**Kick-off: motor-driven three-way mixing valve, DN100**

Builders of heating and cooling plant for offices and hospitals ask us for a flanged three-way globe valve with its own electric actuator. It blends two water streams into one on command from the building's controller. We plan 3,000 a year.

**Pipework.** Flanges to ISO 7005-2, PN16, DN100. The two in-line faces are 350 mm apart; the third faces down, 150 mm below the pipe axis. Closed-circuit water, 5 to 120 °C, 16 bar. Every valve is tested at 24 bar.

**Flow.** Kv of at least 125 m³/h when fully open. Either inlet must shut against a pressure difference of 2 bar; a leak of 0.1% of full flow is acceptable. Control must be gentle: at half stroke the in-line inlet may pass no more than a third of its full flow.

**Drive.** Full stroke within 30 s. Without power the valve stays where it is. A fitter must then be able to move it with a 5 mm hexagon key, and a strong hand must not break anything. The position must be readable without opening a cover.

**Electrical.** 24 V AC or DC, at most 15 W running, with 0 to 10 V command and feedback. It arrives with 1 m of cable, and a pull on that cable must not reach the connections. Protection is IP54.

**Space.** Plant rooms are tight. Nothing may rise more than 450 mm above the pipe axis. No part of the actuator may reach more than 200 mm from the stem axis, the free cable excepted. The fitter must be able to turn the actuator to any angle about the stem. Two people lift the set into place, so it may weigh 45 kg at most.

**Cost.** Works cost of the complete set: 450 euros or less.

Processes and suppliers are open.

---

## What 2 bar does to the stem

Kv 125 needs a large opening, so I start with seats of 95 mm bore. The sealing edge can lie as far out as 98 mm, where 2 bar push with 7,540 mm² × 0.2 N/mm² = 1,510 N. The line's 16 bar also push the 10 mm stem out with about 125 N. A drive of 2,500 N leaves some 860 N for seat pressure and seal friction.

A pressure-balanced plug would need less thrust. It would also need a sliding seal nearly 100 mm across in 120 °C water, and a machined cylinder for it. The plain plug costs only thrust, and 2,500 N at about 1 mm/s is under 3 W. With the cost limit, the plain plug wins.

## One plug between two seats

The plug moves in a chamber between two partitions. Down, it shuts the bottom inlet B; 30 mm higher, it shuts the in-line inlet A. Two plugs on one stem would do the same with a second large casting.

The plug is an investment casting in stainless 304, with a 45° cone for each seat. Its upper part tapers from 94.4 to 89 mm, which leaves about 20% of A's area open at half stroke. Fully open, the gap at A is a ring 14.2 mm wide on a mean radius of 46.8 mm, or 4,200 mm². One bar would drive 214 m³/h through that without loss, so Kv 125 needs a flow coefficient of 0.58.

Rubber-faced seats would leak less, but the allowed 0.1% lets me use metal on metal and save the rubber and its fixing.

## A body that lets the plug in

The body is sand-cast iron with 11 mm walls. In the upper chamber, of 72 mm inside radius, 16 bar give 1.6 × 72 / 11 = 10.5 N/mm² of hoop stress. The branches raise this locally, and the 24 bar test covers them. The process asks for draft on the flange backs, core prints at all three ports and stock on the machined faces.

Seat A is cut straight into the iron, which saves a ring. Seat B is a stainless ring, screwed in from below on M105 × 2. The 101 mm plug goes in through that thread before the ring does. The ring's thread, seat A and the neck thread are cut on one axis.

A brass insert in the neck guides the stem and holds two EPDM O-rings and a wiper. It unscrews when the seals need renewing.

## A screw that holds without power

A rack with a pinion of 10 mm pitch radius would need 25 N m at the last gear, and it would run back when the power fails. A Tr14 × 3 screw has a lead angle of 4.4° and holds as long as thread friction stays above about 0.075. At a friction of 0.1 it takes 2,500 N × 6.25 mm × 0.18 = 2.8 N m.

The bronze nut turns in two 7004 angular contact bearings, and the stainless spindle only slides. Four gear stages give 67/17 × (50/16)² × 72/16 = 173. A flat 4,000 rpm motor then moves the stem at 1.15 mm/s. It needs 2,800 / 173 = 16 N mm, or about 19 with gear losses, and gives 25 continuously.

The board works out the load from motor current, supply voltage and speed, slows the motor as the plug presses on a seat, and stops it at 31 N mm. The drive therefore needs no limit switches. Off the valve, the spindle's own stops halt it 5 mm beyond each end.

## Moving it by hand

Pressing a button slides the first gear down 4.3 mm. Its 3 mm wheel then lies 1.3 mm clear of the motor pinion, or about 0.7 mm once the button has latched, and the key turns the rest of the train. The button latches under a ledge, so both hands are free. The key socket sits on a tower, 100 mm above the underside of the gear base, where the key swings clear over the drive module.

A tolerance ring under the hand pinion slips at 1.2 N m. That is 5.4 N m at the nut. At a thread friction of 0.1, and with some 5% lost in gears and bearings, it puts about 4,500 N on the stem. I size the load path for this figure and not for the motor's 2,500 N. At its short-time peak of 42 N mm the motor could reach some 5,400 N, so the board's limit of 31 N mm holds it to some 4,000 N.

## An open yoke that turns to any angle

A cast yoke would need a casting tool of its own. Instead, two columns sawn from an aluminium extrusion stand 112 mm apart, each with an M6 tie rod through it. The coupler between spindle and stem slides on them, which keeps the spindle from turning. It runs in plain view and pushes a red and a blue marker to the ends of the stroke.

Two jaws clamp under a 60° cone in a round groove of the neck insert, so any angle works. Two M6 screws at about 5 kN each pull the insert up with 2 × 10 / tan 60° = 11.5 kN without friction, and about 7 kN with it. Both exceed 4,500 N.

The gear base is die-cast aluminium A380. A keel 22 mm deep carries the thrust from the bearings to the columns.

## Spreading sideways, not upward

At its upper stop the spindle reaches 356 mm above the pipe axis. A drive on top of it would have to stack motor, gears, board and hand drive in the remaining 94 mm. I lay the train out to one side instead, with the motor and board in a module on the gear cover's deck, and use the 200 mm of reach.

Gear cover, module shells and button are moulded in PC-ABS, and the two end hoods in glass-filled nylon. At 3,000 a year the moulds pay because they form bosses, ledges and seal grooves without further work. They ask for draft and walls of mostly 1.5 to 2.5 mm.

A bulkhead parts the module's sealed room from a drained one at the cable end. The gland takes the cable's pull there, and a rubber grommet in the bulkhead seals on the jacket.

## Small gears and bought parts

The two cluster gears and the hand pinion are sintered steel. The output wheel is hobbed and nitrided, and the sliding first gear is moulded acetal. Stem, spindle and axles are turned from stainless bar. Motor, bearings, O-rings, sponge cord, gland, cable, switch and screws are bought.

## Order of assembly

1. Stem, lock nut and plug go up through port B. The seat ring follows, then the neck insert from above. The valve is pressure-tested.
2. Bearings, nut and cap go into the gear base from below, and the output wheel, cluster gears and hand drive from above. The spindle is screwed up through the nut and gets its stop pin, and the button's spring drops into its hole.
3. The gear cover takes motor, module tray, board, wired cable entry, service hood, lid, first gear on its pin, and button, and closes on the base.
4. Tie rods, columns, blue marker, bellows, coupler, red marker and foot plate follow.
5. The actuator is set on the neck, clamped, and locked to the stem with a sprung clip.

## Check against the brief

- **Flanges, 350 and 150 mm:** met. The bolt holes are drilled to 19 mm, as ISO 7005-2 has them; 18 mm would pass M16 bolts but fall 1 mm short of the standard.
- **16 bar, 24 bar test, 5 to 120 °C:** to be tested.
- **Kv 125:** to be tested; it needs a coefficient of 0.58 at A.
- **Shutting against 2 bar:** met on thrust, with 860 N to spare before seal friction.
- **Leak of 0.1%:** to be tested.
- **A third of the flow at half stroke:** 20% by area; flow to be tested.
- **30 s:** met at a thread friction of 0.1, with 26 s; to be tested at 0.2, where the board slows the motor at the seats.
- **Holding without power:** met above a thread friction of 0.075; to be tested under vibration.
- **5 mm key, visible position, any angle:** met, with a 5 mm socket on the tower, coupler and markers in the open, and a round groove for the clamp.
- **Strong hand:** to be tested. At 4,500 N upward the clip's prongs bear on the stem with about 220 N/mm², close to the yield of 303 steel. The stem is therefore quenched and tempered 1.4057, which yields at 600 N/mm² or more and costs somewhat more. With thread friction down at 0.075 the key would give some 5,300 N. Clip and clamp still bear that, at 260 N/mm² and against 7 kN; the keel's stress and the spread of the ring's slip torque must be worked out before release.
- **24 V, 0 to 10 V signals:** the cable has cores for supply, command and feedback. The board's circuit, which must take AC and DC, and the control that sets the 31 N mm limit are not in the model yet and have to be designed.
- **15 W:** to be tested; I expect about 11 W at 2,500 N and a thread friction of 0.1. At a friction of 0.2 the motor needs about 31 N mm, or 13 W at its shaft at full speed, and the input would probably exceed 15 W. Above 23 N mm the board therefore slows the motor to 1,500 rpm, where 31 N mm are 4.9 W. About 3 W are lost at 19 N mm. If the losses grow with the square of the torque, the input is 9.6 + 4.4 = 14 W just before the motor slows, and 4.9 + 8 = 13 W at 31 N mm. While it presses, the motor still runs above its continuous rating. On the way there, 1,510 + 125 N take only 31 × 1,635 / 2,500 = 20 N mm plus seal friction, at full speed; a test has to show how warm the motor gets and whether the stroke still ends within 30 s.
- **1 m of cable:** met, 1 m outside the gland.
- **Cable pull, IP54:** to be tested.
- **450 mm high:** met, 396 mm.
- **200 mm reach:** met, 174 mm at the gland's nose.
- **45 kg:** met, 34 kg.
- **450 euros:** not costed; castings, moulded parts, motor and assembly must be priced before release. The plain plug, the seat cut in the iron and the sawn columns serve it.

I accept two more weak spots. Seat A cannot be replaced, only recut. The stem coupling has 0.4 mm of play, which is lost at each reversal under load.

design.py (build123d, millimetres) builds the pieces and their assembly, and ends with product, the parts list, where each made piece names the folder of its shop programs. Its other words: bodies: what moves as one, the first standing still; joins: how the copies of a body hold; joints: a tree, each at 0 in the pose drawn; after: joints that move first; stops: copies that meet at the end of a range; couples: gears, screws, belts and cables; followers: pushed along until they touch; springs: their two ends; cables: drawn only; order: each copy with the way it comes from, and how far; show: about six seconds of the product at work; stands: false if it is held, hung or bolted down; mounted: what a wall, door or bench holds; along: threaded on before the wire is fixed; yearly: how many are made in a year; spec: the ratings, loads, sizes and flows of such a product; turn: leaves its place by turning; harnesses: wires and cables with their ends, holds and runs, cut to length. Part 1 of 3:

FILE: design.py
"""Flanged three-way globe valve DN100 PN16 with a 24 V linear actuator, 2500 N. Drawn with the stem down: A open, B shut."""
import math
from functools import cache

from build123d import *


UP = (Align.CENTER, Align.CENTER, Align.MIN)


def tan(degrees):
    return math.tan(math.radians(degrees))


def polar(radius, degrees, centre=(0, 0)):
    return centre[0] + radius * math.cos(math.radians(degrees)), centre[1] + radius * math.sin(math.radians(degrees))


# Valve body; heights from the face of port B
FACE_TO_FACE, PIPE_Z, NECK_TOP = 350, 150, 275
FLANGE_D, FLANGE_T, RAISED_D, RAISED_T = 220, 24, 158, 3  # ISO 7005-2 PN16 DN100
BOLT_CIRCLE, BOLT_HOLE, BOLTS = 180, 19, 8
SAND_DRAFT, HUB_FILLET = 1, 4  # on the backs of the flanges
EDGE_BREAK = 0.5  # on the turned and drilled edges of the flanges and the neck
PORT_D, BYPASS_D, BYPASS_NECK_D, NECK_D = 100, 114, 138, 69
BULB_R, BULB_Z, WAIST_R, DOME_Z, DOME_R = 92, 114.5, 83, 174, 60
INLET = [(-156, 150, 64), (-138, 151, 63.5), (-110, 161, 61), (-80, 172, 58), (-50, 176, 56), (-15, 176, 55)]  # x, height, radius
COLLAR_X, COLLAR_R, OUTLET_END = 135, 65, (45, 116, 60)
PAD_W, PAD_H, PAD_Z, PAD_Y = 53, 24, 182, 86
WALL, FLOOR_Z, ROOF_Z = 11, 88, 137  # wall, and the mixing chamber between the partitions
SEAT_D, SEAT_LAND, SEAT_Z, SEAT_BOSS_D, STROKE = 95, 1.5, 134, 102, 30  # seat A is faced on a boss under the upper partition
RING_Z, RING_TOP, RING_THREAD, RING_PITCH = 72, 90, 105, 2
RING_FLANGE_D, RING_FLANGE_T, KEY_HOLE, KEY_DEPTH, KEY_CIRCLE = 112, 8, 5, 4, 103.5

# Plug and stem; the plug's heights from the top of the seat ring
PLUG_D, PLUG_PLAY, PLUG_WALL, PLUG_TOP, CONTOUR_D = 101, 0.3, 5, 30.5, 89
WINGS, WING_W, WING_L, HUB_D, HUB_T, HUB_TAP, HUB_DRILL = 4, 18, 38, 22, 28, 18, 21
STEM_D, STEM_PLAY, STEM_PITCH, STEM_IN, STEM_THREAD_TOP = 10, 0.05, 1.5, 15, 12
STEM_TOP, CLIP_Z, STEM_NECK_D, CLIP_T, CLIP_PLAY = 338, 333, 6, 3, 0.4

# Neck insert; heights from the top of the neck
INSERT_D, INSERT_SINK, INSERT_TOP, INSERT_AF, INSERT_HEX = 34, 4, 34, 27, 6
INSERT_THREAD, INSERT_PITCH, INSERT_L = 24, 1.5, 33
CORD, SEAL_GAP, SEAL_W, NECK_SEAL_D, STEM_SEALS = 2.5, 2, 3.4, 21, (21, 26.5)  # O-rings in grooves to ISO 3601-2
WIPER_D, WIPER_H = 16, 3
GROOVE_D, GROOVE_Z, GROOVE_TOP, WEDGE_D, WEDGE = 23, 9.5, 19.5, 30, 60  # the jaws' groove

# Yoke
FOOT_T, FOOT_R, FOOT_W, FOOT_END_W, FOOT_KNEE = 10, 68, 65, 55, 22
COLUMN_Y, COLUMN_W, COLUMN_T, COLUMN_BORE, TIE_HOLE = 56, 20, 12, 6.6, 6.2
COLUMN_SINK, COLUMN_PLAY, TIE_L, TIE_IN, TIE_TAP, WELL_TAP = 3, 0.05, 195, 14, 17, 14  # the columns' sockets and the blind threads in the base
JAW_X, JAW_R, JAW_H, JAW_GAP, JAW_BOLT_Y, JAW_HOLE, JAW_TAKE_UP = 21, 40, 17, 1, 24.5, 7, 0.5
STRAP_T, STRAP_L, STRAP_H, WASHER_T = 2, 66, 15, 1.6
COUPLER_Z, CAGE_W, CAGE_L, CAGE_H, BAR_W, BAR_T, FORK_W, FORK_Y = 323, 22, 58, 23, 14, 6, 22, (46, 52.5)
WINDOW_Y, WINDOW_W, WINDOW_H, BARREL_D, STEM_FLOAT = 11.5, 14, 12, 17, 0.4
COUPLER_BOSS_D, COUPLER_H, CROSS_PIN, CROSS_PIN_Z = 20, 28, 4, 343
CLIP_BAIL, CLIP_TIP, PRONG_Y, ARM_T, ARM_TIP, ARM_GAP, BARB = -16, 22, (3.1, 6.1), 1.6, 17, 0.2, 0.6
MARKER_H, MARKER_WALL, MARKER_T, MARKER_PLAY, MARKER_GRIP, MARKER_RIM_Y, MARKER_LUG_Y, RED_Z, BLUE_Z = 10, 4, 1.4, 0.1, 0.3, 2.5, 10.5, 330, 394
FOLDS, FOLD_TOP_R, FOLD_END_R, FOLD_DEPTH, BOOT_WALL, BOOT_GRIP = 5, 24, 15.5, 3.5, 1.5, 0.97

# Gear base and cover; heights from the underside of the base
BASE_Z, SEAM, BASE_WALL, DRAFT, SHELL = 446, 23, 3, 1.5, 2.4
DECK_X, DECK_Y, DECK_TOP = -116, 34, 35
STEP_X, STEP_Y, WING_X, WING_TOP = -66, 51, -42, 55.5
EAR_X, EAR_R, EAR_TOP, WELL_D = (-31, 26), 70, 63, 17
TERRACE_R = 0.8  # the blend at the foot of each terrace
INSIDE_R = SHELL / 2  # inside cover and module, where their walls meet
WELL_BOSS, SLEEVE_D, SLEEVE_H = 39, 9, 3  # a steel sleeve in each well's floor takes the screw's force
NOSE, NOSE_TOP = [(44, STEP_Y), (53, 22)], 57.5
TOWER, TOWER_TOP, BEVEL_Y, BEVEL = [(-32.5, 39.5), (29.5, 39.5), (33.5, 26)], 99.5, 24, 9
KEEL_X, KEEL_Y, KEEL_H, KEEL_RIB_Y, LUG_X, LUG_Y = 26, 47, 22, 14, -43, 22
KEEL_R = 1.5  # the blend at the keel's root
LIP_T, LIP_H, LIP_PLAY = 1.5, 3, 0.15  # the lip that locates the cover
SKIRT, SPONGE_W, SPONGE_H, SPONGE_GAP, TONGUE_H = 1, 1.3, 2, 1.4, 1  # sponge cord in the seams, squeezed 30 %
BEARING_BORE, BEARING_D, BEARING_W, NUT_COLLAR_D, NUT_COLLAR, SHIM_T = 20, 42, 12, 25, 2.5, 0.5  # two 7004 face to face, shimmed free of play
HOUSING_D, SHOULDER_D, HOUSING_H = 50, 35, 2 * BEARING_W + NUT_COLLAR + SHIM_T
CAP_D, CAP_T, CAP_COLLAR_D, CAP_COLLAR_H = 62, 5, 39, 8
CAP_SCREWS = [polar(26.5, a) for a in (65, 115, 245, 295)]
COVER_SCREWS = [(-108, y) for y in (-13, 2)]

# Drive: motor 4000 rpm, 173 : 1, Tr14x3, 1.15 mm/s. Thread, teeth and axles are greased for life (lithium grease with MoS2).
# 2500 N take 19 N mm at the motor (8 W, from 10.6 W drawn), or 31 N mm if the thread's friction doubles to 0.2
MODULE, BACKLASH, PINION, WHEEL, OUTPUT = 0.8, 0.1, 16, 50, 72
FIRST_MODULE, MOTOR_PINION, FIRST_WHEEL, MOTOR_PINION_W, TOOTH_LEAD_IN = 0.5, 17, 67, 5, 0.6
WHEEL_W, CLUSTER_PINION_W, FIRST_WHEEL_W, FIRST_PINION_W, PINION_W, OUTPUT_W = 4, 9, 3, 8, 6, 7
TRAIN_ANGLE, HAND_ANGLE, MOTOR_ANGLE = 172.5, 229.5, 285
THIRD_AT = polar(MODULE * (OUTPUT + PINION) / 2, TRAIN_ANGLE)
SECOND_AT = polar(MODULE * (WHEEL + PINION) / 2, TRAIN_ANGLE, THIRD_AT)
FIRST_AT = polar(MODULE * (WHEEL + PINION) / 2, TRAIN_ANGLE, SECOND_AT)
MOTOR_AT = polar(FIRST_MODULE * (FIRST_WHEEL + MOTOR_PINION) / 2, MOTOR_ANGLE, FIRST_AT)
HAND_AT = polar(MODULE * (OUTPUT + PINION) / 2, HAND_ANGLE)
OUTPUT_Z, THIRD_Z, SECOND_Z, FIRST_Z, GUIDE_Z, GUIDE_DEPTH, FUNNEL = 4.5, 3.5, 8.4, 18.3, 12, 18.5, 1.5
SHAFT_D, GEAR_BORE, WHEEL_BORE, WHEEL_PRESS, AXLE_PRESS, RUN = 5, 6, 19, 0.03, 0.015, 0.04
AXLE_FOOT, AXLE_HEAD_D, AXLE_HEAD_T, FLOAT, SEAT_DEPTH = 8, 8, 1.5, 0.3, 11
SPINDLE_D, LEAD, SHANK_D, SPINDLE_TOP, SPINDLE_THREAD_L, OVERRUN = 14, 3, 16, 471, 65, 5
NUT_THREAD_L, GREASE_D = 24, 15
CREST_GAP, FLANK_PLAY = 0.25, 0.1  # Tr14x3 7H/7e (ISO 2904, 2903): the gap over each crest, and the play on the pitch diameter
HAND_D, HAND_NOSE_D, HAND_NOSE_L, HAND_FOOT_D, HAND_FOOT, HAND_PAD, SOCKET_AF, SOCKET_DEPTH = 10, 9, 11, 4, 7, 0.8, 5, 4
HAND_BOSS_L, HAND_SEAL_DEPTH, SMALL_SEAL_D, SMALL_CORD, SMALL_SEAL_W, SMALL_SEAL_GAP = 11.4, 7.5, 7, 1.5, 2, 1.2  # O-rings on hand shaft and knob
PIN_D, PIN_Z, PIN_TOP, E_GROOVE_D, E_D, E_T = 4.9, 6, 72, 3.2, 7, 0.6
SPRING_WIRE, SPRING_D, SPRING_COILS, SPRING_FREE = 0.5, 4.5, 10, 16.5  # under the release pin
MOTOR_D, MOTOR_H, MOTOR_SPIGOT, MOTOR_CIRCLE, MOTOR_SHAFT_D, MOTOR_PRESS = 35, 18, 15, 25, 4, 0.02
MOTOR_SCREWS = [polar(MOTOR_CIRCLE / 2, MOTOR_ANGLE + a) for a in (-90, 90)]

# Drive module; heights from the underside of the base
MODULE_X, MODULE_Y, TRAY_TOP, LID_TOP = (-138, -45), 32, 52, 73
MODULE_SCREWS = [(x, y) for x in (-109, -55) for y in (-24, 24)]
POST_D, SCREW_HOLE, SCREW_PILOT = 7.5, 3.9, 2.8
BULKHEAD_X, TRAY_WALL, DECK_CORD_IN = -119, 3.4, 2.6  # the bulkhead parts the sealed room from the drained one that holds the hoods
PIN_SEAL_D, PIN_SEAL_H, PIN_SEAL_GAP = 12, 3, 2.2
GRIPS, GRIP_D, GRIP_H = (-77, -71, -60.5, -50.5), 3.6, 15
HOOD_Z, HOOD_IN, HOOD_WALL = 43, 18, 2
SHUT_OFF = 3  # the lean of the hoods' gaps in the tray, where the mould's halves shut on each other
CABLE_HOOD, SERVICE_HOOD = (16.5, 25, 9, 81.5), (-15, 24, 7, 75)  # middle, width, standing out, top
GLAND_Z, GLAND_THREAD, GLAND_SEAT, GLAND_L = 65, 16, 7, 25
BUTTON = [(-6.5, -4, 4), (4.5, -4, 3), (6.5, 21.5, 2), (-9.5, 21.5, 2)]  # about the release pin
BUTTON_TOP, BUTTON_H, BUTTON_ROOF, BUTTON_GAP = 74.5, 7, 2, 0.9
RELEASE, LATCHED, LATCH_TURN, PIP_AT, PIP_D, PIP_H = 4.3, 3.7, 14, (-7.6, 19.4), 1.6, 0.6  # pressed and swung aside, the button latches under the lid
MAGNET_AT, MAGNET_D, MAGNET_H = (-1.5, 11), 4, 3  # tells the board that the button is down
BOARD_Z, BOARD_T, BOARD_X, BOARD_Y = 55, 1.6, (-115.5, -48), 28.5
LEAD_NOTCH, TERMINAL_AT, MOTOR_PLUG_AT = (-71, 8, 5), (-107.5, -12), (-64.5, -20.5)  # the notch's x, width and depth
KNOB_AT, KNOB_D, SWITCH_W, SWITCH_H = (-54.5, -14), 9, 10.7, 6
KNOB_COLLAR_D, KNOB_COLLAR_H, KNOB_LEAD_IN = 14, 1.6, 20  # a collar under the lid leads the knob's O-ring into its bore

# Wiring; heights from the underside of the base
CABLE_D, GLAND_GRIP, JACKET_OUT = 6.4, (8, 18), 5  # the supply cable, where the gland's ring closes on it, and how far its jacket runs on from the grommet's middle
GROMMET_Z, GROMMET_SLOT, GROMMET_LEAN, GROMMET_SQUEEZE = 63.5, 9.6, 4, 0.25
GROMMET_D, GROMMET_L, GROMMET_GROOVE = 12.5, 6, 3
LEAD_Z, LEAD_RELIEF_D = 44, 8  # where the lead leaves the motor, toward +x, and its way through the tray's floor
HOLDER_AT, HOLDER_SIZE, HOLDER_SLOT, HOLDER_TOP = (-59, -16), (7, 2), 2.4, 50  # on the tray's floor; the lead is 2.6 across
GUARD_W, GUARD_Y, GUARD_TOP = 7, (-29.2, -27.7), 60  # stands in the board's notch

POCKET_Z = BUTTON_TOP - BUTTON_H - RELEASE
SPRING_Z = GUIDE_Z - GUIDE_DEPTH
SPRING_FITTED = PIN_Z - SPRING_Z
KNOB_SEAL_Z = LID_TOP - SHELL / 2
GLAND_X, CABLE_Y, GROMMET_X = MODULE_X[0] - CABLE_HOOD[2], CABLE_HOOD[0], BULKHEAD_X + SHELL / 2
LEAD_AT = polar(MOTOR_D / 2, 0, MOTOR_AT)
YOKE_Z = NECK_TOP + FOOT_T
CAP_Z = BASE_Z - HOUSING_H
BAR_TOP = COUPLER_Z + CAGE_H
MOTOR_PINION_Z = FIRST_Z + FIRST_PINION_W
FIRST_TOP = MOTOR_PINION_Z + FIRST_WHEEL_W
CLIP_SEATS = (FIRST_Z - FLOAT / 2 - E_T, FIRST_TOP + FLOAT / 2)
PORTS = [Plane((-FACE_TO_FACE / 2, 0, PIPE_Z), (0, 0, -1), (1, 0, 0)), Plane((FACE_TO_FACE / 2, 0, PIPE_Z), (0, 0, 1), (-1, 0, 0)), Plane.XY]
BOLT_HOLES = [polar(BOLT_CIRCLE / 2, (k + 0.5) * 360 / BOLTS) for k in range(BOLTS)]
HOLE_BACKS = [(x, y, FLANGE_T + (FLANGE_D / 2 - abs(y)) * tan(SAND_DRAFT)) for x, y in BOLT_HOLES]


def outline(points):
    """A face through the corners (x, y), or (x, y, radius) where one is rounded."""
    with BuildSketch() as face:
        with BuildLine():
            Polyline([p[:2] for p in points], close=True)
        make_face()
        for x, y, radius in (p for p in points if len(p) == 3):
            fillet(face.vertices().sort_by_distance((x, y, 0))[0], radius)
    return face.sketch


def turned(points):
    """The solid of revolution about z of a profile (radius, z)."""
    with BuildPart() as part:
        with BuildSketch(Plane.XZ):
            add(outline(points))
        revolve(axis=Axis.Z)
    return part.part


def post(d, root, tip, draft=1):
    """A drafted pin about z, d across at its tip."""
    return turned([(0, tip), (d / 2, tip), (d / 2 + abs(tip - root) * tan(draft), root), (0, root)])


def drafted(plan, root, tip, edge=0, draft=DRAFT):
    """A plan drawn from height root to height tip, narrowing, with the far edge rounded."""
    with BuildPart() as part:
        extrude(plan, abs(tip - root), taper=draft)
        if (part.part.center().Z > 0) != (tip > root):
            mirror(about=Plane.XY, mode=Mode.REPLACE)
        if edge:
            fillet(part.edges().group_by(Axis.Z)[-1 if tip > root else 0], edge)
    return part.part.translate((0, 0, root))


def both_sides(half):
    return half + [(x, -y, *rest) for x, y, *rest in reversed(half)]


def slab(x0, x1, y, radius=3):
    return outline(both_sides([(x0, y, radius), (x1, y, radius)]))


def web(width, y0, y1, root, tip, draft=DRAFT):
    """A drafted wall on x = 0, from y0 to y1."""
    return drafted(slab(-width / 2, width / 2, abs(y1 - y0) / 2, 1), root, tip, draft=draft).moved(Pos(0, (y0 + y1) / 2))


def inset(plan, by, corner=1.6):
    """A plan made smaller all round; its corners keep a radius."""
    with BuildSketch() as face:
        add(plan)
        offset(amount=-by - corner)
        offset(amount=corner)
    return face.sketch


def branch(rows, wall=0):
    with BuildPart() as part:
        for x, z, radius in rows:
            with BuildSketch(Plane.YZ.offset(x)):
                with Locations((0, z)):
                    Circle(radius - wall)
        loft()
    return part.part


def flange(stock=0):
    """A flange from its face inward; the back, and any stock on the face, slope from the parting."""
    r, slope = FLANGE_D / 2 + 1, FLANGE_D / 2 * tan(SAND_DRAFT)
    face = [(r, -stock), (0, -stock - slope), (-r, -stock)] if stock else [(r, RAISED_T), (-r, RAISED_T)]
    with BuildPart() as part:
        with BuildSketch(Plane.YZ):
            add(outline([(-r, FLANGE_T), (0, FLANGE_T + slope), (r, FLANGE_T), *face]))
        extrude(amount=r, both=True)
        Cylinder(FLANGE_D / 2, 4 * FLANGE_T, mode=Mode.INTERSECT)
        Cylinder(RAISED_D / 2, RAISED_T, align=UP)
    return part.part


def bulb_radius(z, wall=0):
    return math.sqrt((BULB_R - wall) ** 2 - (z - BULB_Z) ** 2)


OUTLET = [(COLLAR_X, PIPE_Z, COLLAR_R), OUTLET_END]


@cache
def body_shell():
    """The outside of the casting, without its flanges."""
    low, high = (BULB_Z + way * math.sqrt(BULB_R**2 - r**2) for way, r in ((-1, BYPASS_NECK_D / 2), (1, WAIST_R)))
    crown = (NECK_D / 2, DOME_Z + math.sqrt(DOME_R**2 - (NECK_D / 2 - WAIST_R + DOME_R) ** 2))
    with BuildPart() as shell:
        with BuildSketch(Plane.YZ) as profile:
            with BuildLine():
                Polyline((0, FLANGE_T / 2), (BYPASS_NECK_D / 2, FLANGE_T / 2), (BYPASS_NECK_D / 2, low))
                RadiusArc((BYPASS_NECK_D / 2, low), (WAIST_R, high), -BULB_R)
                Line((WAIST_R, high), (WAIST_R, DOME_Z))
                RadiusArc((WAIST_R, DOME_Z), crown, -DOME_R)
                Polyline(crown, (NECK_D / 2, NECK_TOP), (0, NECK_TOP), (0, FLANGE_T / 2))
            make_face()
            fillet([v for v in profile.vertices() if round(v.Y) in (round(low), round(high))], 5)
        revolve(axis=Axis.Z)
        add(branch(INLET))
        add(branch(OUTLET))
        add(branch([OUTLET[0], (-INLET[0][0], PIPE_Z, COLLAR_R)]))
        with BuildSketch(Plane.XZ):  # the name pad
            with Locations((0, PAD_Z)):
                Rectangle(PAD_W + 2 * PAD_Y * tan(3), PAD_H + 2 * PAD_Y * tan(3))
        extrude(amount=PAD_Y, taper=3)
    return shell.part


def flanged_shell(stock=0):
    with BuildPart() as shell:
        add(body_shell())
        with Locations(*PORTS):
            add(flange(stock))
        for port in PORTS:
            hub = [e for e in shell.edges() if all(FLANGE_T < (p := port.to_local_coords(e @ t)).Z < FLANGE_T + 2 and math.hypot(p.X, p.Y) < RAISED_D / 2 for t in (0, 0.5, 1))]
            fillet(hub, HUB_FILLET)
    return shell.part


def mixing_chamber(grown=0):
    top, bottom = ROOF_Z + grown, FLOOR_Z - grown
    with BuildPart() as room:
        with BuildSketch(Plane.XZ) as profile:
            with BuildLine():
                Polyline((bulb_radius(top, WALL - grown), top), (0, top), (0, bottom), (bulb_radius(bottom, WALL - grown), bottom))
                RadiusArc((bulb_radius(top, WALL - grown), top), (bulb_radius(bottom, WALL - grown), bottom), BULB_R - WALL + grown)
            make_face()
            fillet([v for v in profile.vertices() if v.X > 1], 8 + grown)
        revolve(axis=Axis.Z)
    return room.part


def inlet_chamber(grown=0):
    r, bottom, top = WAIST_R - WALL + grown, ROOF_Z + WALL - grown, DOME_Z + DOME_R - WALL + grown
    return turned([(0, bottom), (r, bottom, 14 + grown), (r, top, DOME_R - WALL + grown), (0, top)])


@cache
def waterways(stock=0):
    """The cored rooms: port A leads over the upper partition, port AB out from between the two."""
    face, boss, rise = FACE_TO_FACE / 2, SEAT_BOSS_D / 2, ROOF_Z + 1 - SEAT_Z
    with BuildPart() as inlet:
        add(branch([(x, z, r - max(WALL, r - PORT_D / 2)) for x, z, r in INLET]))
        add(branch([(-face, PIPE_Z, PORT_D / 2), (INLET[0][0], PIPE_Z, PORT_D / 2)]))
        add(mixing_chamber(WALL - 0.5), mode=Mode.SUBTRACT)
        add(inlet_chamber())
    with BuildPart() as outlet:
        add(branch([(COLLAR_X, PIPE_Z, PORT_D / 2), (*OUTLET_END[:2], OUTLET_END[2] - WALL)]))
        add(branch([(COLLAR_X, PIPE_Z, PORT_D / 2), (face, PIPE_Z, PORT_D / 2)]))
        add(inlet_chamber(WALL - 0.5), mode=Mode.SUBTRACT)
        add(turned([(0, 0), (BYPASS_D / 2 + WALL, 0), (BYPASS_D / 2 + WALL, FLOOR_Z - 0.5, WALL), (0, FLOOR_Z - 0.5)]), mode=Mode.SUBTRACT)
        add(mixing_chamber())
        add(turned([(0, SEAT_Z - stock), (boss - stock, SEAT_Z - stock), (boss + rise, SEAT_Z + rise), (0, SEAT_Z + rise)]), mode=Mode.SUBTRACT)
    return inlet.part, outlet.part


SEAL_BORE = NECK_SEAL_D + 2 * SEAL_GAP
SEAL_FLOOR = -INSERT_SINK - SEAL_W
NECK_THREAD_END = NECK_TOP - INSERT_L - 4


def make_body():
    seat, minor, sink, floor = SEAT_D / 2, (INSERT_THREAD - INSERT_PITCH) / 2, NECK_TOP - INSERT_SINK, NECK_TOP + SEAL_FLOOR
    with BuildPart() as body:
        add(flanged_shell())
        for room in waterways():
            add(room, mode=Mode.SUBTRACT)
        # port B, the seat ring's thread M105x2, seat A and the neck's thread M24x1.5, on one axis
        add(turned([(0, 0), (BYPASS_D / 2, 0), (BYPASS_D / 2, RING_Z), (RING_THREAD / 2, RING_Z), (RING_THREAD / 2, FLOOR_Z + 1),
                    (seat + SEAT_LAND, FLOOR_Z + 1), (seat + SEAT_LAND, SEAT_Z), (seat, SEAT_Z + SEAT_LAND), (seat, ROOF_Z + WALL + 1),
                    (minor, ROOF_Z + WALL + 1), (minor, NECK_THREAD_END), (INSERT_THREAD / 2, NECK_THREAD_END),
                    (INSERT_THREAD / 2, floor), (SEAL_BORE / 2, floor), (SEAL_BORE / 2, sink - 1), (SEAL_BORE / 2 + 0.5, sink),
                    (INSERT_D / 2 + 0.5, sink), (INSERT_D / 2 + 0.5, NECK_TOP), (0, NECK_TOP)]), mode=Mode.SUBTRACT)
        with BuildSketch(*PORTS):
            with Locations(*BOLT_HOLES):
                Circle(BOLT_HOLE / 2)
        extrude(amount=FLANGE_T + 3, mode=Mode.SUBTRACT)
        for port in PORTS:
            face, step = (body.edges().filter_by_position(Axis(port.origin, port.z_dir), z - 0.01, z + 0.01) for z in (0, RAISED_T))
            chamfer(face + [e for e in step if abs(2 * e.radius - RAISED_D) > 1], EDGE_BREAK)
        chamfer(body.edges().group_by(Axis.Z)[-1], EDGE_BREAK)
        with Locations(*PORTS[:2]):  # the backs of B's holes lie under the bulb, out of the countersink's reach
            with Locations(*HOLE_BACKS):
                add(post(BOLT_HOLE - 2 * EDGE_BREAK, EDGE_BREAK, -2 * EDGE_BREAK, 45), mode=Mode.SUBTRACT)
    return body.part


RING_H = RING_TOP - RING_Z
RING_RELIEF = (RING_THREAD / 2 - 1.5, 2 * RING_PITCH)
KEY_HOLES = [polar(KEY_CIRCLE / 2, a) for a in range(0, 360, 90)]


def make_seat_ring():
    """Seat B, screwed in from below with a pin key."""
    seat, thread, (relief, width) = SEAT_D / 2, RING_THREAD / 2, RING_RELIEF
    with BuildPart() as ring:
        add(turned([(seat, -RING_FLANGE_T), (RING_FLANGE_D / 2, -RING_FLANGE_T), (RING_FLANGE_D / 2, 0), (relief, 0), (relief, width), (thread, width),
                    (thread, RING_H - 1.5), (thread - 1.5, RING_H), (seat + SEAT_LAND, RING_H), (seat, RING_H - SEAT_LAND)]))
        with Locations(*[(*p, -RING_FLANGE_T) for p in KEY_HOLES]):
            add(turned([(0, 0), (KEY_HOLE / 2, 0), (KEY_HOLE / 2, KEY_DEPTH), (0, KEY_DEPTH + 0.3 * KEY_HOLE)]), mode=Mode.SUBTRACT)
    return ring.part


GUIDE_R = SEAT_D / 2 - PLUG_PLAY
CONE_H, CONE_Z = PLUG_D / 2 - GUIDE_R, -SEAT_LAND - PLUG_PLAY
CONTOUR_Z = SEAT_Z - STROKE - RING_TOP + SEAT_LAND + PLUG_PLAY


def make_plug(stock=0):
    """A bell with two 45 degree cones, wings that run in the seat ring, and a blind thread M10 for the stem."""
    guide, rim, inside, top = GUIDE_R + stock, PLUG_D / 2, GUIDE_R - PLUG_WALL, PLUG_TOP + stock
    ceiling, hub, core = PLUG_TOP - PLUG_WALL - 1, PLUG_TOP - HUB_T, (STEM_D - STEM_PITCH) / 2
    with BuildPart() as plug:
        add(turned([(0, -WING_L), (guide, -WING_L), (guide, CONE_Z - stock / 2), (rim, CONE_Z + CONE_H - 1.5 * stock), (rim, CONTOUR_Z - CONE_H + 1.5 * stock),
                    (guide, CONTOUR_Z + stock / 2), (CONTOUR_D / 2 + stock, top), (0, top)]))
        add(turned([(0, -WING_L), (inside, -WING_L), (inside, ceiling, 10), (HUB_D / 2, ceiling, 2), (HUB_D / 2, hub, 3), (0, hub)]), mode=Mode.SUBTRACT)
        with BuildSketch(Plane.XY.offset(-WING_L)):
            Circle(rim)
            with PolarLocations(rim / 2, WINGS):
                Rectangle(rim + 2, WING_W, mode=Mode.SUBTRACT)
        extrude(amount=WING_L + CONE_Z - 2, mode=Mode.SUBTRACT)
        if not stock:
            with Locations((0, 0, top)):
                CounterBoreHole(core, STEM_D / 2, HUB_TAP, HUB_DRILL)
    return plug.part


STEM_L = STEM_TOP - RING_TOP - PLUG_TOP
STEM_GROOVE = [STEM_L - STEM_TOP + CLIP_Z + way * (CLIP_T + CLIP_PLAY) / 2 for way in (-1, 1)]
STEM_LEAD_IN = (0.8, 0.8 / tan(20))


def make_stem():
    """From the top of the plug: M10, locked by a nut at 15 N m. Two lead-ins take the seals over the tip and out of the clip's groove."""
    r, thread, (low, high), (step, slope) = (STEM_D - STEM_PLAY) / 2, STEM_D / 2, STEM_GROOVE, STEM_LEAD_IN
    return turned([(0, -STEM_IN), (thread - 1, -STEM_IN), (thread, 1 - STEM_IN), (thread, STEM_THREAD_TOP), (r, STEM_THREAD_TOP), (r, low - slope), (r - step, low),
                   (STEM_NECK_D / 2, low), (STEM_NECK_D / 2, high), (r, high), (r, STEM_L - slope), (r - step, STEM_L), (0, STEM_L)])


def wedge(r):
    """The point of the insert's cone at this radius."""
    return r, GROOVE_TOP + (r - GROOVE_D / 2) * tan(WEDGE)


WEDGE_TOP = wedge(WEDGE_D / 2)[1]


def make_neck_insert():
    """Guides, seals and wipes the stem; the jaws wedge under the cone of its groove."""
    r, thread, bore = INSERT_D / 2, INSERT_THREAD / 2, STEM_D / 2
    with BuildPart() as insert:
        add(turned([(bore, -INSERT_L), (thread - 1, -INSERT_L), (thread, 1 - INSERT_L), (thread, SEAL_FLOOR), (NECK_SEAL_D / 2, SEAL_FLOOR),
                    (NECK_SEAL_D / 2, -INSERT_SINK), (r, -INSERT_SINK), (r, GROOVE_Z), (GROOVE_D / 2, GROOVE_Z), (GROOVE_D / 2, GROOVE_TOP),
                    (WEDGE_D / 2, WEDGE_TOP), (r, WEDGE_TOP), (r, INSERT_TOP), (bore, INSERT_TOP)]))
        with Locations(*[(0, 0, z) for z in STEM_SEALS]):
            Cylinder(bore + SEAL_GAP, SEAL_W, mode=Mode.SUBTRACT)
        with Locations((0, 0, INSERT_TOP)):
            Hole(WIPER_D / 2, WIPER_H)
        with BuildSketch(Plane.XY.offset(INSERT_TOP)):
            Circle(r + 1)
            RegularPolygon(INSERT_AF / 2, 6, major_radius=False, mode=Mode.SUBTRACT)
        extrude(amount=-INSERT_HEX, mode=Mode.SUBTRACT)
    return insert.part


def make_foot_plate():
    corner = math.sqrt(FOOT_R**2 - (FOOT_END_W / 2) ** 2)
    with BuildPart() as plate:
        with BuildSketch() as plan:
            with BuildLine():
                side = Polyline(both_sides([(FOOT_END_W / 2, corner), (FOOT_W / 2, FOOT_KNEE)]))
                RadiusArc(side @ 0, (-FOOT_END_W / 2, corner), -FOOT_R)
                RadiusArc(side @ 1, (-FOOT_END_W / 2, -corner), FOOT_R)
                mirror(side, Plane.YZ)
            make_face()
            fillet(plan.vertices(), 2)
            Circle(INSERT_D / 2 + 0.25, mode=Mode.SUBTRACT)
            with GridLocations(0, 2 * COLUMN_Y, 1, 2):
                Circle(TIE_HOLE / 2, mode=Mode.SUBTRACT)
        extrude(amount=FOOT_T)
    return plate.part


def make_jaw():
    """Half of the neck clamp. Two M6 at 6 N m pull the insert up with 7 to 12 kN."""
    tooth, recess = GROOVE_D / 2 + JAW_TAKE_UP, INSERT_D / 2 + JAW_TAKE_UP
    flank = [(r, z - FOOT_T) for r, z in (wedge(tooth), wedge(WEDGE_D / 2 - JAW_TAKE_UP))]
    with BuildPart() as jaw:
        with BuildSketch() as plan:
            Circle(JAW_R)
            with Locations((JAW_GAP / 2, 0)):
                Rectangle(JAW_X - JAW_GAP / 2, 3 * JAW_R, align=(Align.MIN, Align.CENTER), mode=Mode.INTERSECT)
            fillet(plan.vertices().group_by(Axis.X)[-1], 1)
        extrude(amount=JAW_H)
        add(turned([(0, 0), (tooth, 0), *flank, (recess, flank[1][1], 0.6), (recess, JAW_H), (0, JAW_H)]), mode=Mode.SUBTRACT)
        with Locations(*[(0, y, JAW_H) for y in (-JAW_BOLT_Y - 1, JAW_BOLT_Y + 1)]):
            Box(9, 12, 4, mode=Mode.SUBTRACT)
        with Locations(*[Location((0, y, JAW_H / 2), (0, 90, 0)) for y in (-JAW_BOLT_Y, JAW_BOLT_Y)]):
            Hole(JAW_HOLE / 2)
    return jaw.part


def make_strap():
    with BuildPart() as strap:
        with BuildSketch():
            RectangleRounded(STRAP_H, STRAP_L, 1.5)
            with GridLocations(0, 2 * JAW_BOLT_Y, 1, 2):
                Circle(JAW_HOLE / 2, mode=Mode.SUBTRACT)
        extrude(amount=STRAP_T)
    return strap.part


def column_section(grown=0):
    with BuildSketch() as section:
        SlotOverall(COLUMN_W + 2 * grown, COLUMN_T + 2 * grown)
    return section.sketch


def make_column():
    """An extruded flat oval; the tie rod runs through it."""
    with BuildPart() as column:
        extrude(column_section(), BASE_Z - YOKE_Z)
        Hole(COLUMN_BORE / 2)
    return column.part


def coupler_openings():
    """The two windows, the one between them that shows the barrel, and the slot for the clip."""
    with BuildPart() as openings:
        with BuildSketch(Plane((0, 0, CLIP_Z - COUPLER_Z), (0, 1, 0), (-1, 0, 0))):
            RectangleRounded(BARREL_D, WINDOW_H, 1.5)
        extrude(amount=CAGE_W / 2)
        Cylinder(BARREL_D / 2, 2 * CAGE_H, mode=Mode.SUBTRACT)
        Box(CAGE_W / 2, CAGE_L, 2 * CAGE_H, mode=Mode.SUBTRACT)
        with BuildSketch(Plane((0, 0, CLIP_Z - COUPLER_Z), (0, 1, 0), (1, 0, 0))):
            with GridLocations(2 * WINDOW_Y + WINDOW_W, 0, 2, 1):
                RectangleRounded(WINDOW_W, WINDOW_H, 1.5)
            Rectangle(2 * (PRONG_Y[1] + STEM_FLOAT), CLIP_T + CLIP_PLAY)
        extrude(amount=CAGE_W / 2, both=True)
    return openings.part


def make_coupler(drilled=True):
    """Joins spindle and stem, which floats in it. Its forks run on the columns, keep the spindle from turning and push the markers."""
    with BuildPart() as coupler:
        with BuildSketch(Plane.XY.offset(CAGE_H - BAR_T)):
            Rectangle(BAR_W, 2 * COLUMN_Y)
            with GridLocations(0, sum(FORK_Y), 1, 2):
                RectangleRounded(FORK_W, FORK_Y[1] - FORK_Y[0], 1)
            with GridLocations(0, 2 * COLUMN_Y, 1, 2):
                add(column_section(0.3), mode=Mode.SUBTRACT)
        extrude(amount=BAR_T)
        with BuildSketch():
            RectangleRounded(CAGE_W, CAGE_L, 1.5)
        extrude(amount=CAGE_H)
        Cylinder(COUPLER_BOSS_D / 2, COUPLER_H, align=UP)
        add(coupler_openings(), mode=Mode.SUBTRACT)
        with BuildSketch(Plane.XY.offset(CAGE_H)):
            with GridLocations(12, 39, 2, 2):
                SlotOverall(13, 3, rotation=90)
        extrude(amount=-2.5, mode=Mode.SUBTRACT)
        if drilled:
            Hole(STEM_D / 2)
            Cylinder(STEM_D / 2 + STEM_FLOAT, STEM_TOP - COUPLER_Z, align=UP, mode=Mode.SUBTRACT)
            with Locations(Location((0, 0, CROSS_PIN_Z - COUPLER_Z), (0, 90, 0))):
                Hole(CROSS_PIN / 2)
    return coupler.part


def make_stem_clip():
    """A bail with two prongs, which lock the stem's groove in the coupler, and two sprung arms, whose barbs catch behind it."""
    face, (inner, outer), arm, barb = CAGE_W / 2 + 0.1, PRONG_Y, WINDOW_Y + ARM_GAP, WINDOW_Y - BARB
    shoulder = arm - ARM_T
    prong = [(CLIP_BAIL, inner, 1.5), (CLIP_TIP - 2, inner), (CLIP_TIP, inner + 0.8), (CLIP_TIP, outer - 0.8), (CLIP_TIP - 2, outer), (-face, outer), (-face, shoulder)]
    spring = [(CLIP_BAIL, shoulder, 0.7), (CLIP_BAIL, arm, 0.7), (face - ARM_GAP, arm), (face + BARB, barb), (ARM_TIP, arm + 0.4), (ARM_TIP, arm + ARM_T)]
    with BuildPart() as clip:
        with BuildSketch():
            add(outline(both_sides([*prong, *spring, (CLIP_BAIL - CLIP_T, arm + ARM_T, 3)])))
        extrude(amount=CLIP_T)
    return clip.part


def make_marker():
    """A sprung band inside a rim. The band reaches round the column, is made closer than it, and ends in two lugs for the fork."""
    middle, front = MARKER_H / 2, (Align.CENTER, Align.MAX)
    with BuildSketch() as bore:
        add(column_section(MARKER_PLAY))
        with Locations((0, COLUMN_T / 2 - MARKER_GRIP)):
            Rectangle(2 * COLUMN_W, COLUMN_W, align=front, mode=Mode.INTERSECT)
            Rectangle(COLUMN_W - COLUMN_T, COLUMN_T)
    with BuildSketch() as walls:
        add(column_section(MARKER_WALL))
        add(column_section(MARKER_WALL - MARKER_T), mode=Mode.SUBTRACT)
        with Locations((0, MARKER_RIM_Y)):
            Rectangle(2 * COLUMN_W, COLUMN_W, align=front, mode=Mode.INTERSECT)
        add(column_section(MARKER_PLAY + MARKER_T))
        Rectangle(COLUMN_W - COLUMN_T + 2 * MARKER_T, MARKER_LUG_Y, align=(Align.CENTER, Align.MIN))
        add(bore.sketch, mode=Mode.SUBTRACT)
    with BuildPart() as marker:
        add([drafted(face, middle, end, draft=0.55) for face in walls.faces() for end in (0, MARKER_H)])
        with BuildSketch(Plane.XY.offset(middle)):  # the web between band and rim
            add(column_section(MARKER_WALL - MARKER_T / 2))
            add(column_section(MARKER_T / 2), mode=Mode.SUBTRACT)
            Rectangle(2 * COLUMN_W, COLUMN_W, align=front, mode=Mode.INTERSECT)
        extrude(amount=MARKER_T)
    return marker.part


BOOT_H = CAP_Z - CAP_T - BAR_TOP


def boot_wall(inward=0):
    """The bellows' outer line from the bottom up, or its inner one."""
    neck, mouth = (BOOT_GRIP * d / 2 + BOOT_WALL - inward for d in (COUPLER_BOSS_D, CAP_COLLAR_D))
    first, last = 9, BOOT_H - CAP_COLLAR_H - 3
    pitch, points = (last - first) / (FOLDS - 1), []
    for k in range(FOLDS):
        crest = FOLD_END_R + (FOLD_TOP_R - FOLD_END_R) * k / (FOLDS - 1) - inward
        points += [(crest - FOLD_DEPTH, first + (k - 0.5) * pitch, 1 + inward)] * (k > 0) + [(crest + 1, first + k * pitch, 3 - inward)]
    return [(neck, 0), (neck, first - 5.5 + inward), *points, (mouth, last + 4 - inward / 2), (mouth, BOOT_H)]


def make_bellows():
    return turned(boot_wall() + boot_wall(BOOT_WALL)[::-1])


def ear_plan():
    with BuildSketch() as ear:
        Circle(EAR_R)
        add(slab(*EAR_X, 2 * EAR_R), mode=Mode.INTERSECT)
        fillet(ear.vertices(), 3)
    return ear.sketch


@cache
def cover_blocks():
    """The plans of the gear cover's terraces at the seam, each with its top."""
    return [(slab(DECK_X, 0, DECK_Y), DECK_TOP), (slab(STEP_X, 0, STEP_Y), DECK_TOP), (slab(WING_X, 0, STEP_Y), WING_TOP), (ear_plan(), EAR_TOP),
            (outline(both_sides([(-10, STEP_Y, 3), *[(*p, 4) for p in NOSE]])), NOSE_TOP), (outline(both_sides([(*p, 3) for p in TOWER])), TOWER_TOP)]


def at_seam(by, root, tip, draft=DRAFT):
    """The outline of the seam, set in by so much and drawn from root to tip."""
    with BuildPart() as part:
        for plan, _ in cover_blocks():
            add(drafted(inset(plan, by), root, tip, draft=draft))
    return part.part


def terraces(wall=0):
    """The cover's outside, or the room within its wall; the top of the tower is bevelled to both sides."""
    top, side, blocks = TOWER_TOP - SEAM - wall, 2 * EAR_R, []
    roof = [(side, 0), (side, top - (side - BEVEL_Y) * tan(BEVEL)), (BEVEL_Y, top)]
    for plan, height in cover_blocks():
        with BuildPart() as block:
            add(drafted(inset(plan, wall, 3 if height == TOWER_TOP else 2) if wall else plan, 0, height - SEAM - wall, draft=1))
            with BuildSketch(Plane.YZ):
                add(outline(roof + [(-y, z) for y, z in reversed(roof)]))
            extrude(amount=side, both=True, mode=Mode.INTERSECT)
            tops = block.faces().filter_by(lambda face: face.normal_at().Z > 0.9)
            fillet([e for e in tops.edges() if tops.edges().count(e) == 1], INSIDE_R if wall else 1.2)
        blocks.append(block.part)
    return blocks


def cover_wells(wall=0):
    """The two screw wells over the columns, or the bosses round them, which blend into the ceiling."""
    r, floor, ceiling = (WELL_D - 0.5) / 2 + wall, WELL_BOSS - SEAM, EAR_TOP - SEAM - wall
    root, brim = r + (ceiling - floor) * tan(1), r + wall - 0.5
    well = turned([(0, floor), (r, floor), (root, ceiling, INSIDE_R), (brim, ceiling), (brim, ceiling + 1), (0, ceiling + 1)]) if wall else post(2 * r, ceiling, floor + SLEEVE_H)
    return [Pos(0, y) * well for y in (-COLUMN_Y, COLUMN_Y)]


def make_gear_cover():
    """From the seam up. The drive module stands on its deck, the spindle rises into its tower."""
    deck, top, mouth = DECK_TOP - SEAM, TOWER_TOP - SEAM, TOWER_TOP - SEAM + HAND_PAD - HAND_BOSS_L
    with BuildPart() as cover:
        add(terraces())
        with Locations(HAND_AT):
            add(post(20, WING_TOP - SEAM - 1, top + HAND_PAD))
        fillet([e for e in cover.edges().filter_by_position(Axis.Z, 0, top - 10) if e.is_interior], TERRACE_R)
        add([*terraces(SHELL), at_seam(SKIRT, 0, SPONGE_GAP)], mode=Mode.SUBTRACT)
        add(cover_wells(SHELL))
        for way in (-1, 1):
            add(web(13, way * COLUMN_Y, way * (EAR_R - 1.8), EAR_TOP - SEAM - 1, WELL_BOSS - SEAM, draft=0.6))
        add(cover_wells(), mode=Mode.SUBTRACT)
        with Locations(*COVER_SCREWS):
            add(post(POST_D, deck - 1, 0))
            add(post(SCREW_PILOT, 0, deck - 1.6, 0.5), mode=Mode.SUBTRACT)
        with Locations(FIRST_AT):
            add(post(9, deck - 1, CLIP_SEATS[1] + E_T - SEAM))
            Hole(PIN_D / 2 + 0.1)
        with Locations(HAND_AT):
            add(post(HAND_NOSE_D + 4, top - 1, mouth))
            add([post(HAND_NOSE_D + 0.25, mouth, top + HAND_PAD, 0.55), post(HAND_NOSE_D, mouth, mouth + 1.9, 30)], mode=Mode.SUBTRACT)  # with a lead-in for the seal
        with Locations((0, 0, top + 9.3)):
            Sphere(10, mode=Mode.SUBTRACT)
        with GridLocations(0, 2 * COLUMN_Y, 1, 2):
            Hole(SLEEVE_D / 2)
        with Locations(*MODULE_SCREWS):
            Hole(SCREW_HOLE / 2)
        with Locations(MOTOR_AT):
            Hole(MOTOR_SPIGOT / 2 + 0.05)
            with Locations(*MOTOR_SCREWS):
                Hole(1.7)
    return cover.part


AXLE_SEATS = [(THIRD_AT, THIRD_Z, SHAFT_D, SEAT_DEPTH), (SECOND_AT, SECOND_Z, SHAFT_D, SEAT_DEPTH), (FIRST_AT, GUIDE_Z, SHAFT_D, GUIDE_DEPTH), (HAND_AT, OUTPUT_Z, HAND_FOOT_D, SEAT_DEPTH)]


def base_room():
    return at_seam(SHELL + LIP_T, SEAM + LIP_H, BASE_WALL)


@cache
def base_casting(stock=0):
    """The gear base before its holes are cut."""
    with BuildPart() as base:
        add(at_seam(0, SEAM, 0))
        add(at_seam(SHELL + LIP_PLAY, SEAM, SEAM + LIP_H, 2))
        add(base_room(), mode=Mode.SUBTRACT)
        add(drafted(slab(-KEEL_X, KEEL_X, KEEL_Y), 0, -KEEL_H))  # the keel's side walls run unbroken past the bearing housing and carry the thrust to the columns
        fillet(base.edges(Select.LAST).filter_by_position(Axis.Z, 0, 0).filter_by(lambda edge: edge.is_interior), KEEL_R)
        with BuildPart():
            add(drafted(slab(LUG_X, 0, LUG_Y, 5), 0, 6 - KEEL_H))
            add(drafted(slab(LUG_X + BASE_WALL + 3, -KEEL_X / 2, LUG_Y - BASE_WALL, 2), 6 - KEEL_H, 0), mode=Mode.SUBTRACT)
        for way in (-1, 1):
            add(web(2 * (KEEL_X - BASE_WALL), way * KEEL_RIB_Y, way * (KEEL_Y - BASE_WALL), -KEEL_H, 0), mode=Mode.SUBTRACT)
        add(post(HOUSING_D - 1, 0, -HOUSING_H))
        with Locations(*CAP_SCREWS):
            add(post(7.5, 0, -HOUSING_H))
        with GridLocations(0, 2 * COLUMN_Y, 1, 2):
            add([post(12, BASE_WALL, WELL_BOSS, DRAFT), drafted(column_section(3.5), 0, -COLUMN_SINK)])
            add(extrude(column_section(COLUMN_PLAY - stock), -COLUMN_SINK, mode=Mode.PRIVATE), mode=Mode.SUBTRACT)
        for way in (-1, 1):
            add(web(4, way * 33, way * (EAR_R - 2), BASE_WALL, SEAM - 3))
        with Locations(*COVER_SCREWS):
            add(drafted(slab(-7, 0, 4, 1), BASE_WALL, SEAM))
            add(post(POST_D + 0.5, BASE_WALL, SEAM))
            add(post(SCREW_HOLE, SEAM, 0), mode=Mode.SUBTRACT)
        for at, top, _, depth in AXLE_SEATS:
            with Locations(at):
                add(post(10, 0, top, 2))
                add(post(10, 0, top - depth - 3, 2))
        with Locations(FIRST_AT):  # finds the release pin as the cover goes on
            add(post(SHAFT_D - 1, GUIDE_Z, GUIDE_Z - FUNNEL - 0.5, 45), mode=Mode.SUBTRACT)
    return base.part


def make_gear_base():
    with BuildPart() as base:
        add(base_casting())
        add(turned([(0, -HOUSING_H), (BEARING_D / 2, -HOUSING_H), (BEARING_D / 2, 0), (SHOULDER_D / 2, 0), (SHOULDER_D / 2, BASE_WALL), (0, BASE_WALL)]), mode=Mode.SUBTRACT)
        for at, top, d, depth in AXLE_SEATS:
            with Locations((*at, top)):
                Hole(d / 2, depth)
        with Locations(*[(*at, -HOUSING_H) for at in CAP_SCREWS]):
            Cylinder(2, 16, align=UP, mode=Mode.SUBTRACT)
        with GridLocations(0, 2 * COLUMN_Y, 1, 2):
            add([post(6, 0, TIE_TAP + 1.5, 0), post(6, WELL_BOSS, WELL_BOSS - WELL_TAP - 1.5, 0)], mode=Mode.SUBTRACT)  # M6, for the tie rod and the cover's screw
    return base.part


def make_bearing_cap():
    """Carries the lower bearing when the nut pulls the stem up; the bellows sits on its collar."""
    bore, collar, end = SHOULDER_D / 2, CAP_COLLAR_D / 2, -CAP_T - CAP_COLLAR_H
    with BuildPart() as cap:
        add(turned([(bore, 0), (CAP_D / 2, 0), (CAP_D / 2, 1 - CAP_T), (CAP_D / 2 - 1, -CAP_T), (collar, -CAP_T), (collar, end + 0.5), (collar - 0.5, end), (bore, end)]))
        with Locations(*CAP_SCREWS):
            Hole(2.25)
    return cap.part


NUT_SHOULDER = HOUSING_H + OUTPUT_Z
NUT_L = NUT_SHOULDER + OUTPUT_W


def make_drive_nut():
    """Tr14x3 (ISO 2904) under a pocket of grease; a collar between two bearing seats (k6), and the output wheel's seat."""
    bore, seat, wheel, collar = SPINDLE_D / 2, BEARING_BORE / 2 + 0.005, (WHEEL_BORE + WHEEL_PRESS) / 2, NUT_COLLAR_D / 2
    return turned([(bore, 0), (seat, 0), (seat, BEARING_W), (collar, BEARING_W), (collar, BEARING_W + NUT_COLLAR), (seat, BEARING_W + NUT_COLLAR), (seat, NUT_SHOULDER),
                   (wheel, NUT_SHOULDER), (wheel, NUT_L - 0.5), (wheel - 0.3, NUT_L), (GREASE_D / 2, NUT_L), (GREASE_D / 2, NUT_THREAD_L), (bore, NUT_THREAD_L)])


SPINDLE_L, SPIGOT_L = SPINDLE_TOP - STEM_TOP, COUPLER_Z + COUPLER_H - STEM_TOP
SPINDLE_RELIEF = (SPINDLE_D / 2 - 1.8, 2 * LEAD)
SHANK_TOP = CAP_Z - STROKE - OVERRUN - STEM_TOP
SPINDLE_THREAD = (SHANK_TOP + SPINDLE_RELIEF[1], SHANK_TOP + SPINDLE_RELIEF[1] + SPINDLE_THREAD_L)
STOP_PIN_Z = CAP_Z + NUT_L + OVERRUN + CROSS_PIN / 2

def make_spindle():
    """Tr14x3. Its shank and its stop pin meet the nut 40 apart, 5 beyond each seat; pinned in the coupler, its end bears on the stem."""
    r, spigot, shank, relief, (start, end) = SPINDLE_D / 2, (STEM_D - RUN) / 2, SHANK_D / 2, SPINDLE_RELIEF[0], SPINDLE_THREAD
    with BuildPart() as spindle:
        add(turned([(0, 0), (spigot - 0.5, 0), (spigot, 0.5), (spigot, SPIGOT_L), (shank, SPIGOT_L), (shank, SHANK_TOP), (relief, SHANK_TOP), (relief, start),
                    (r, start), (r, end - 2), (spigot, end), (spigot, SPINDLE_L - 0.5), (spigot - 0.5, SPINDLE_L), (0, SPINDLE_L)]))
        with Locations(*[Location((0, 0, z - STEM_TOP), (0, 90, 0)) for z in (CROSS_PIN_Z, STOP_PIN_Z)]):
            Hole(CROSS_PIN / 2)
    return spindle.part


@cache
def teeth(count, module=MODULE):
    """A 20 degree involute spur gear with a tooth on +x."""
    pitch = module * count / 2
    base, root, tip = pitch * math.cos(math.radians(20)), pitch - 1.25 * module, pitch + module

    def half(r):
        a = math.acos(min(base / r, 1))
        return math.degrees((math.pi * module - BACKLASH) / 4 / pitch + tan(20) - math.radians(20) - math.tan(a) + a)

    start = max(base, root)
    with BuildSketch() as gear:
        with BuildLine():
            for at in (k * 360 / count for k in range(count)):
                for way in (-1, 1):
                    ThreePointArc(*[polar(r, at + way * half(r)) for r in (start, (start + tip) / 2, tip)])
                    if start > root:
                        Line(polar(root, at + way * half(root)), polar(start, at + way * half(root)))
                Line(polar(tip, at - half(tip)), polar(tip, at + half(tip)))
                Line(polar(root, at + half(root)), polar(root, at + 360 / count - half(root)))
        make_face()
    return gear.sketch


def spur(stages, bore):
    """Gears (outline, width), one on top of the other, with their bore."""
    z = 0
    with BuildPart() as gear:
        for face, width in stages:
            with BuildSketch(Plane.XY.offset(z)):
                add(face)
                Circle(bore / 2, mode=Mode.SUBTRACT)
            extrude(amount=width)
            z += width
    return gear.part


def make_output_wheel():
    return spur([(teeth(OUTPUT), OUTPUT_W)], WHEEL_BORE)


def make_cluster_gear():
    return spur([(teeth(PINION), CLUSTER_PINION_W), (teeth(WHEEL), WHEEL_W)], GEAR_BORE)


def make_release_gear():
    """The first gear: the button pushes its wheel down, out of the motor's pinion."""
    with BuildPart() as gear:
        add(spur([(teeth(PINION), FIRST_PINION_W), (teeth(FIRST_WHEEL, FIRST_MODULE), FIRST_WHEEL_W)], PIN_D))
        add(post(PIN_D + 0.15, 0, FIRST_PINION_W + FIRST_WHEEL_W, 0.55), mode=Mode.SUBTRACT)
    return gear.part


def make_pinion():
    """On the hand shaft's tolerance ring, which slips at 1.2 N m: the hexagon key can put only 3000 to 4500 N on the stem."""
    return spur([(teeth(PINION), PINION_W)], GEAR_BORE)


MOTOR_PINION_R = FIRST_MODULE * (MOTOR_PINION / 2 + 1)


def make_motor_pinion():
    """Pressed on the motor's shaft; its teeth are chamfered where the release gear comes back into mesh."""
    with BuildPart() as pinion:
        add(spur([(teeth(MOTOR_PINION, FIRST_MODULE), MOTOR_PINION_W)], MOTOR_SHAFT_D - MOTOR_PRESS))
        add(post(2 * (MOTOR_PINION_R - TOOTH_LEAD_IN), MOTOR_PINION_W, 0, 45), mode=Mode.INTERSECT)
    return pinion.part


AXLE_L = CLUSTER_PINION_W + WHEEL_W + FLOAT


def make_axle():
    """Its knurled foot is pressed into the base."""
    foot, journal, head = (SHAFT_D + AXLE_PRESS) / 2, (GEAR_BORE - RUN) / 2, AXLE_HEAD_D / 2
    return turned([(0, -AXLE_FOOT), (foot - 0.3, -AXLE_FOOT), (foot, 0.6 - AXLE_FOOT), (foot, 0), (journal, 0), (journal, AXLE_L), (head, AXLE_L),
                   (head, AXLE_L + AXLE_HEAD_T), (0, AXLE_L + AXLE_HEAD_T)])


HAND_L = TOWER_TOP + HAND_PAD - OUTPUT_Z
HAND_SEAL_Z = HAND_L - HAND_SEAL_DEPTH


def seal_groove(z):
    return make_ring(SMALL_SEAL_D, 2 * SMALL_SEAL_D, SMALL_SEAL_W).moved(Pos(0, 0, z - SMALL_SEAL_W / 2))


def make_hand_shaft():
    """Takes a 5 mm hexagon key (ISO 2936) at the top of the tower."""
    foot, seat, r, nose = (HAND_FOOT_D - RUN) / 2, SHAFT_D / 2, HAND_D / 2, HAND_NOSE_D / 2
    with BuildPart() as shaft:
        add(turned([(0, -HAND_FOOT), (foot - 0.4, -HAND_FOOT), (foot, 0.4 - HAND_FOOT), (foot, 0), (seat, 0), (seat, PINION_W), (r, PINION_W),
                    (r, HAND_L - HAND_NOSE_L), (nose, HAND_L - HAND_NOSE_L), (nose, HAND_L - 0.3), (nose - 0.3, HAND_L), (0, HAND_L)]))
        with BuildSketch(Plane.XY.offset(HAND_L)):
            RegularPolygon(SOCKET_AF / 2 + 0.03, 6, major_radius=False)
        extrude(amount=-SOCKET_DEPTH, mode=Mode.SUBTRACT)
        with Locations((0, 0, HAND_L)):
            Hole(SOCKET_AF / 2, SOCKET_DEPTH + 1)
        add(seal_groove(HAND_SEAL_Z), mode=Mode.SUBTRACT)
    return shaft.part


PIN_GROOVES = [CLIP_SEATS[0] - PIN_Z, CLIP_SEATS[1] - PIN_Z - 0.05]


def make_release_pin():
    """Carries the release gear between two E-clips, and the button on its knurled end."""
    r, length = PIN_D / 2, PIN_TOP - PIN_Z
    grooves = [p for z in PIN_GROOVES for p in ((r, z), (E_GROOVE_D / 2, z), (E_GROOVE_D / 2, z + E_T + 0.05), (r, z + E_T + 0.05))]
    return turned([(0, 0), (r - 0.4, 0), (r, 0.4), *grooves, (r, length - 0.4), (r - 0.4, length), (0, length)])
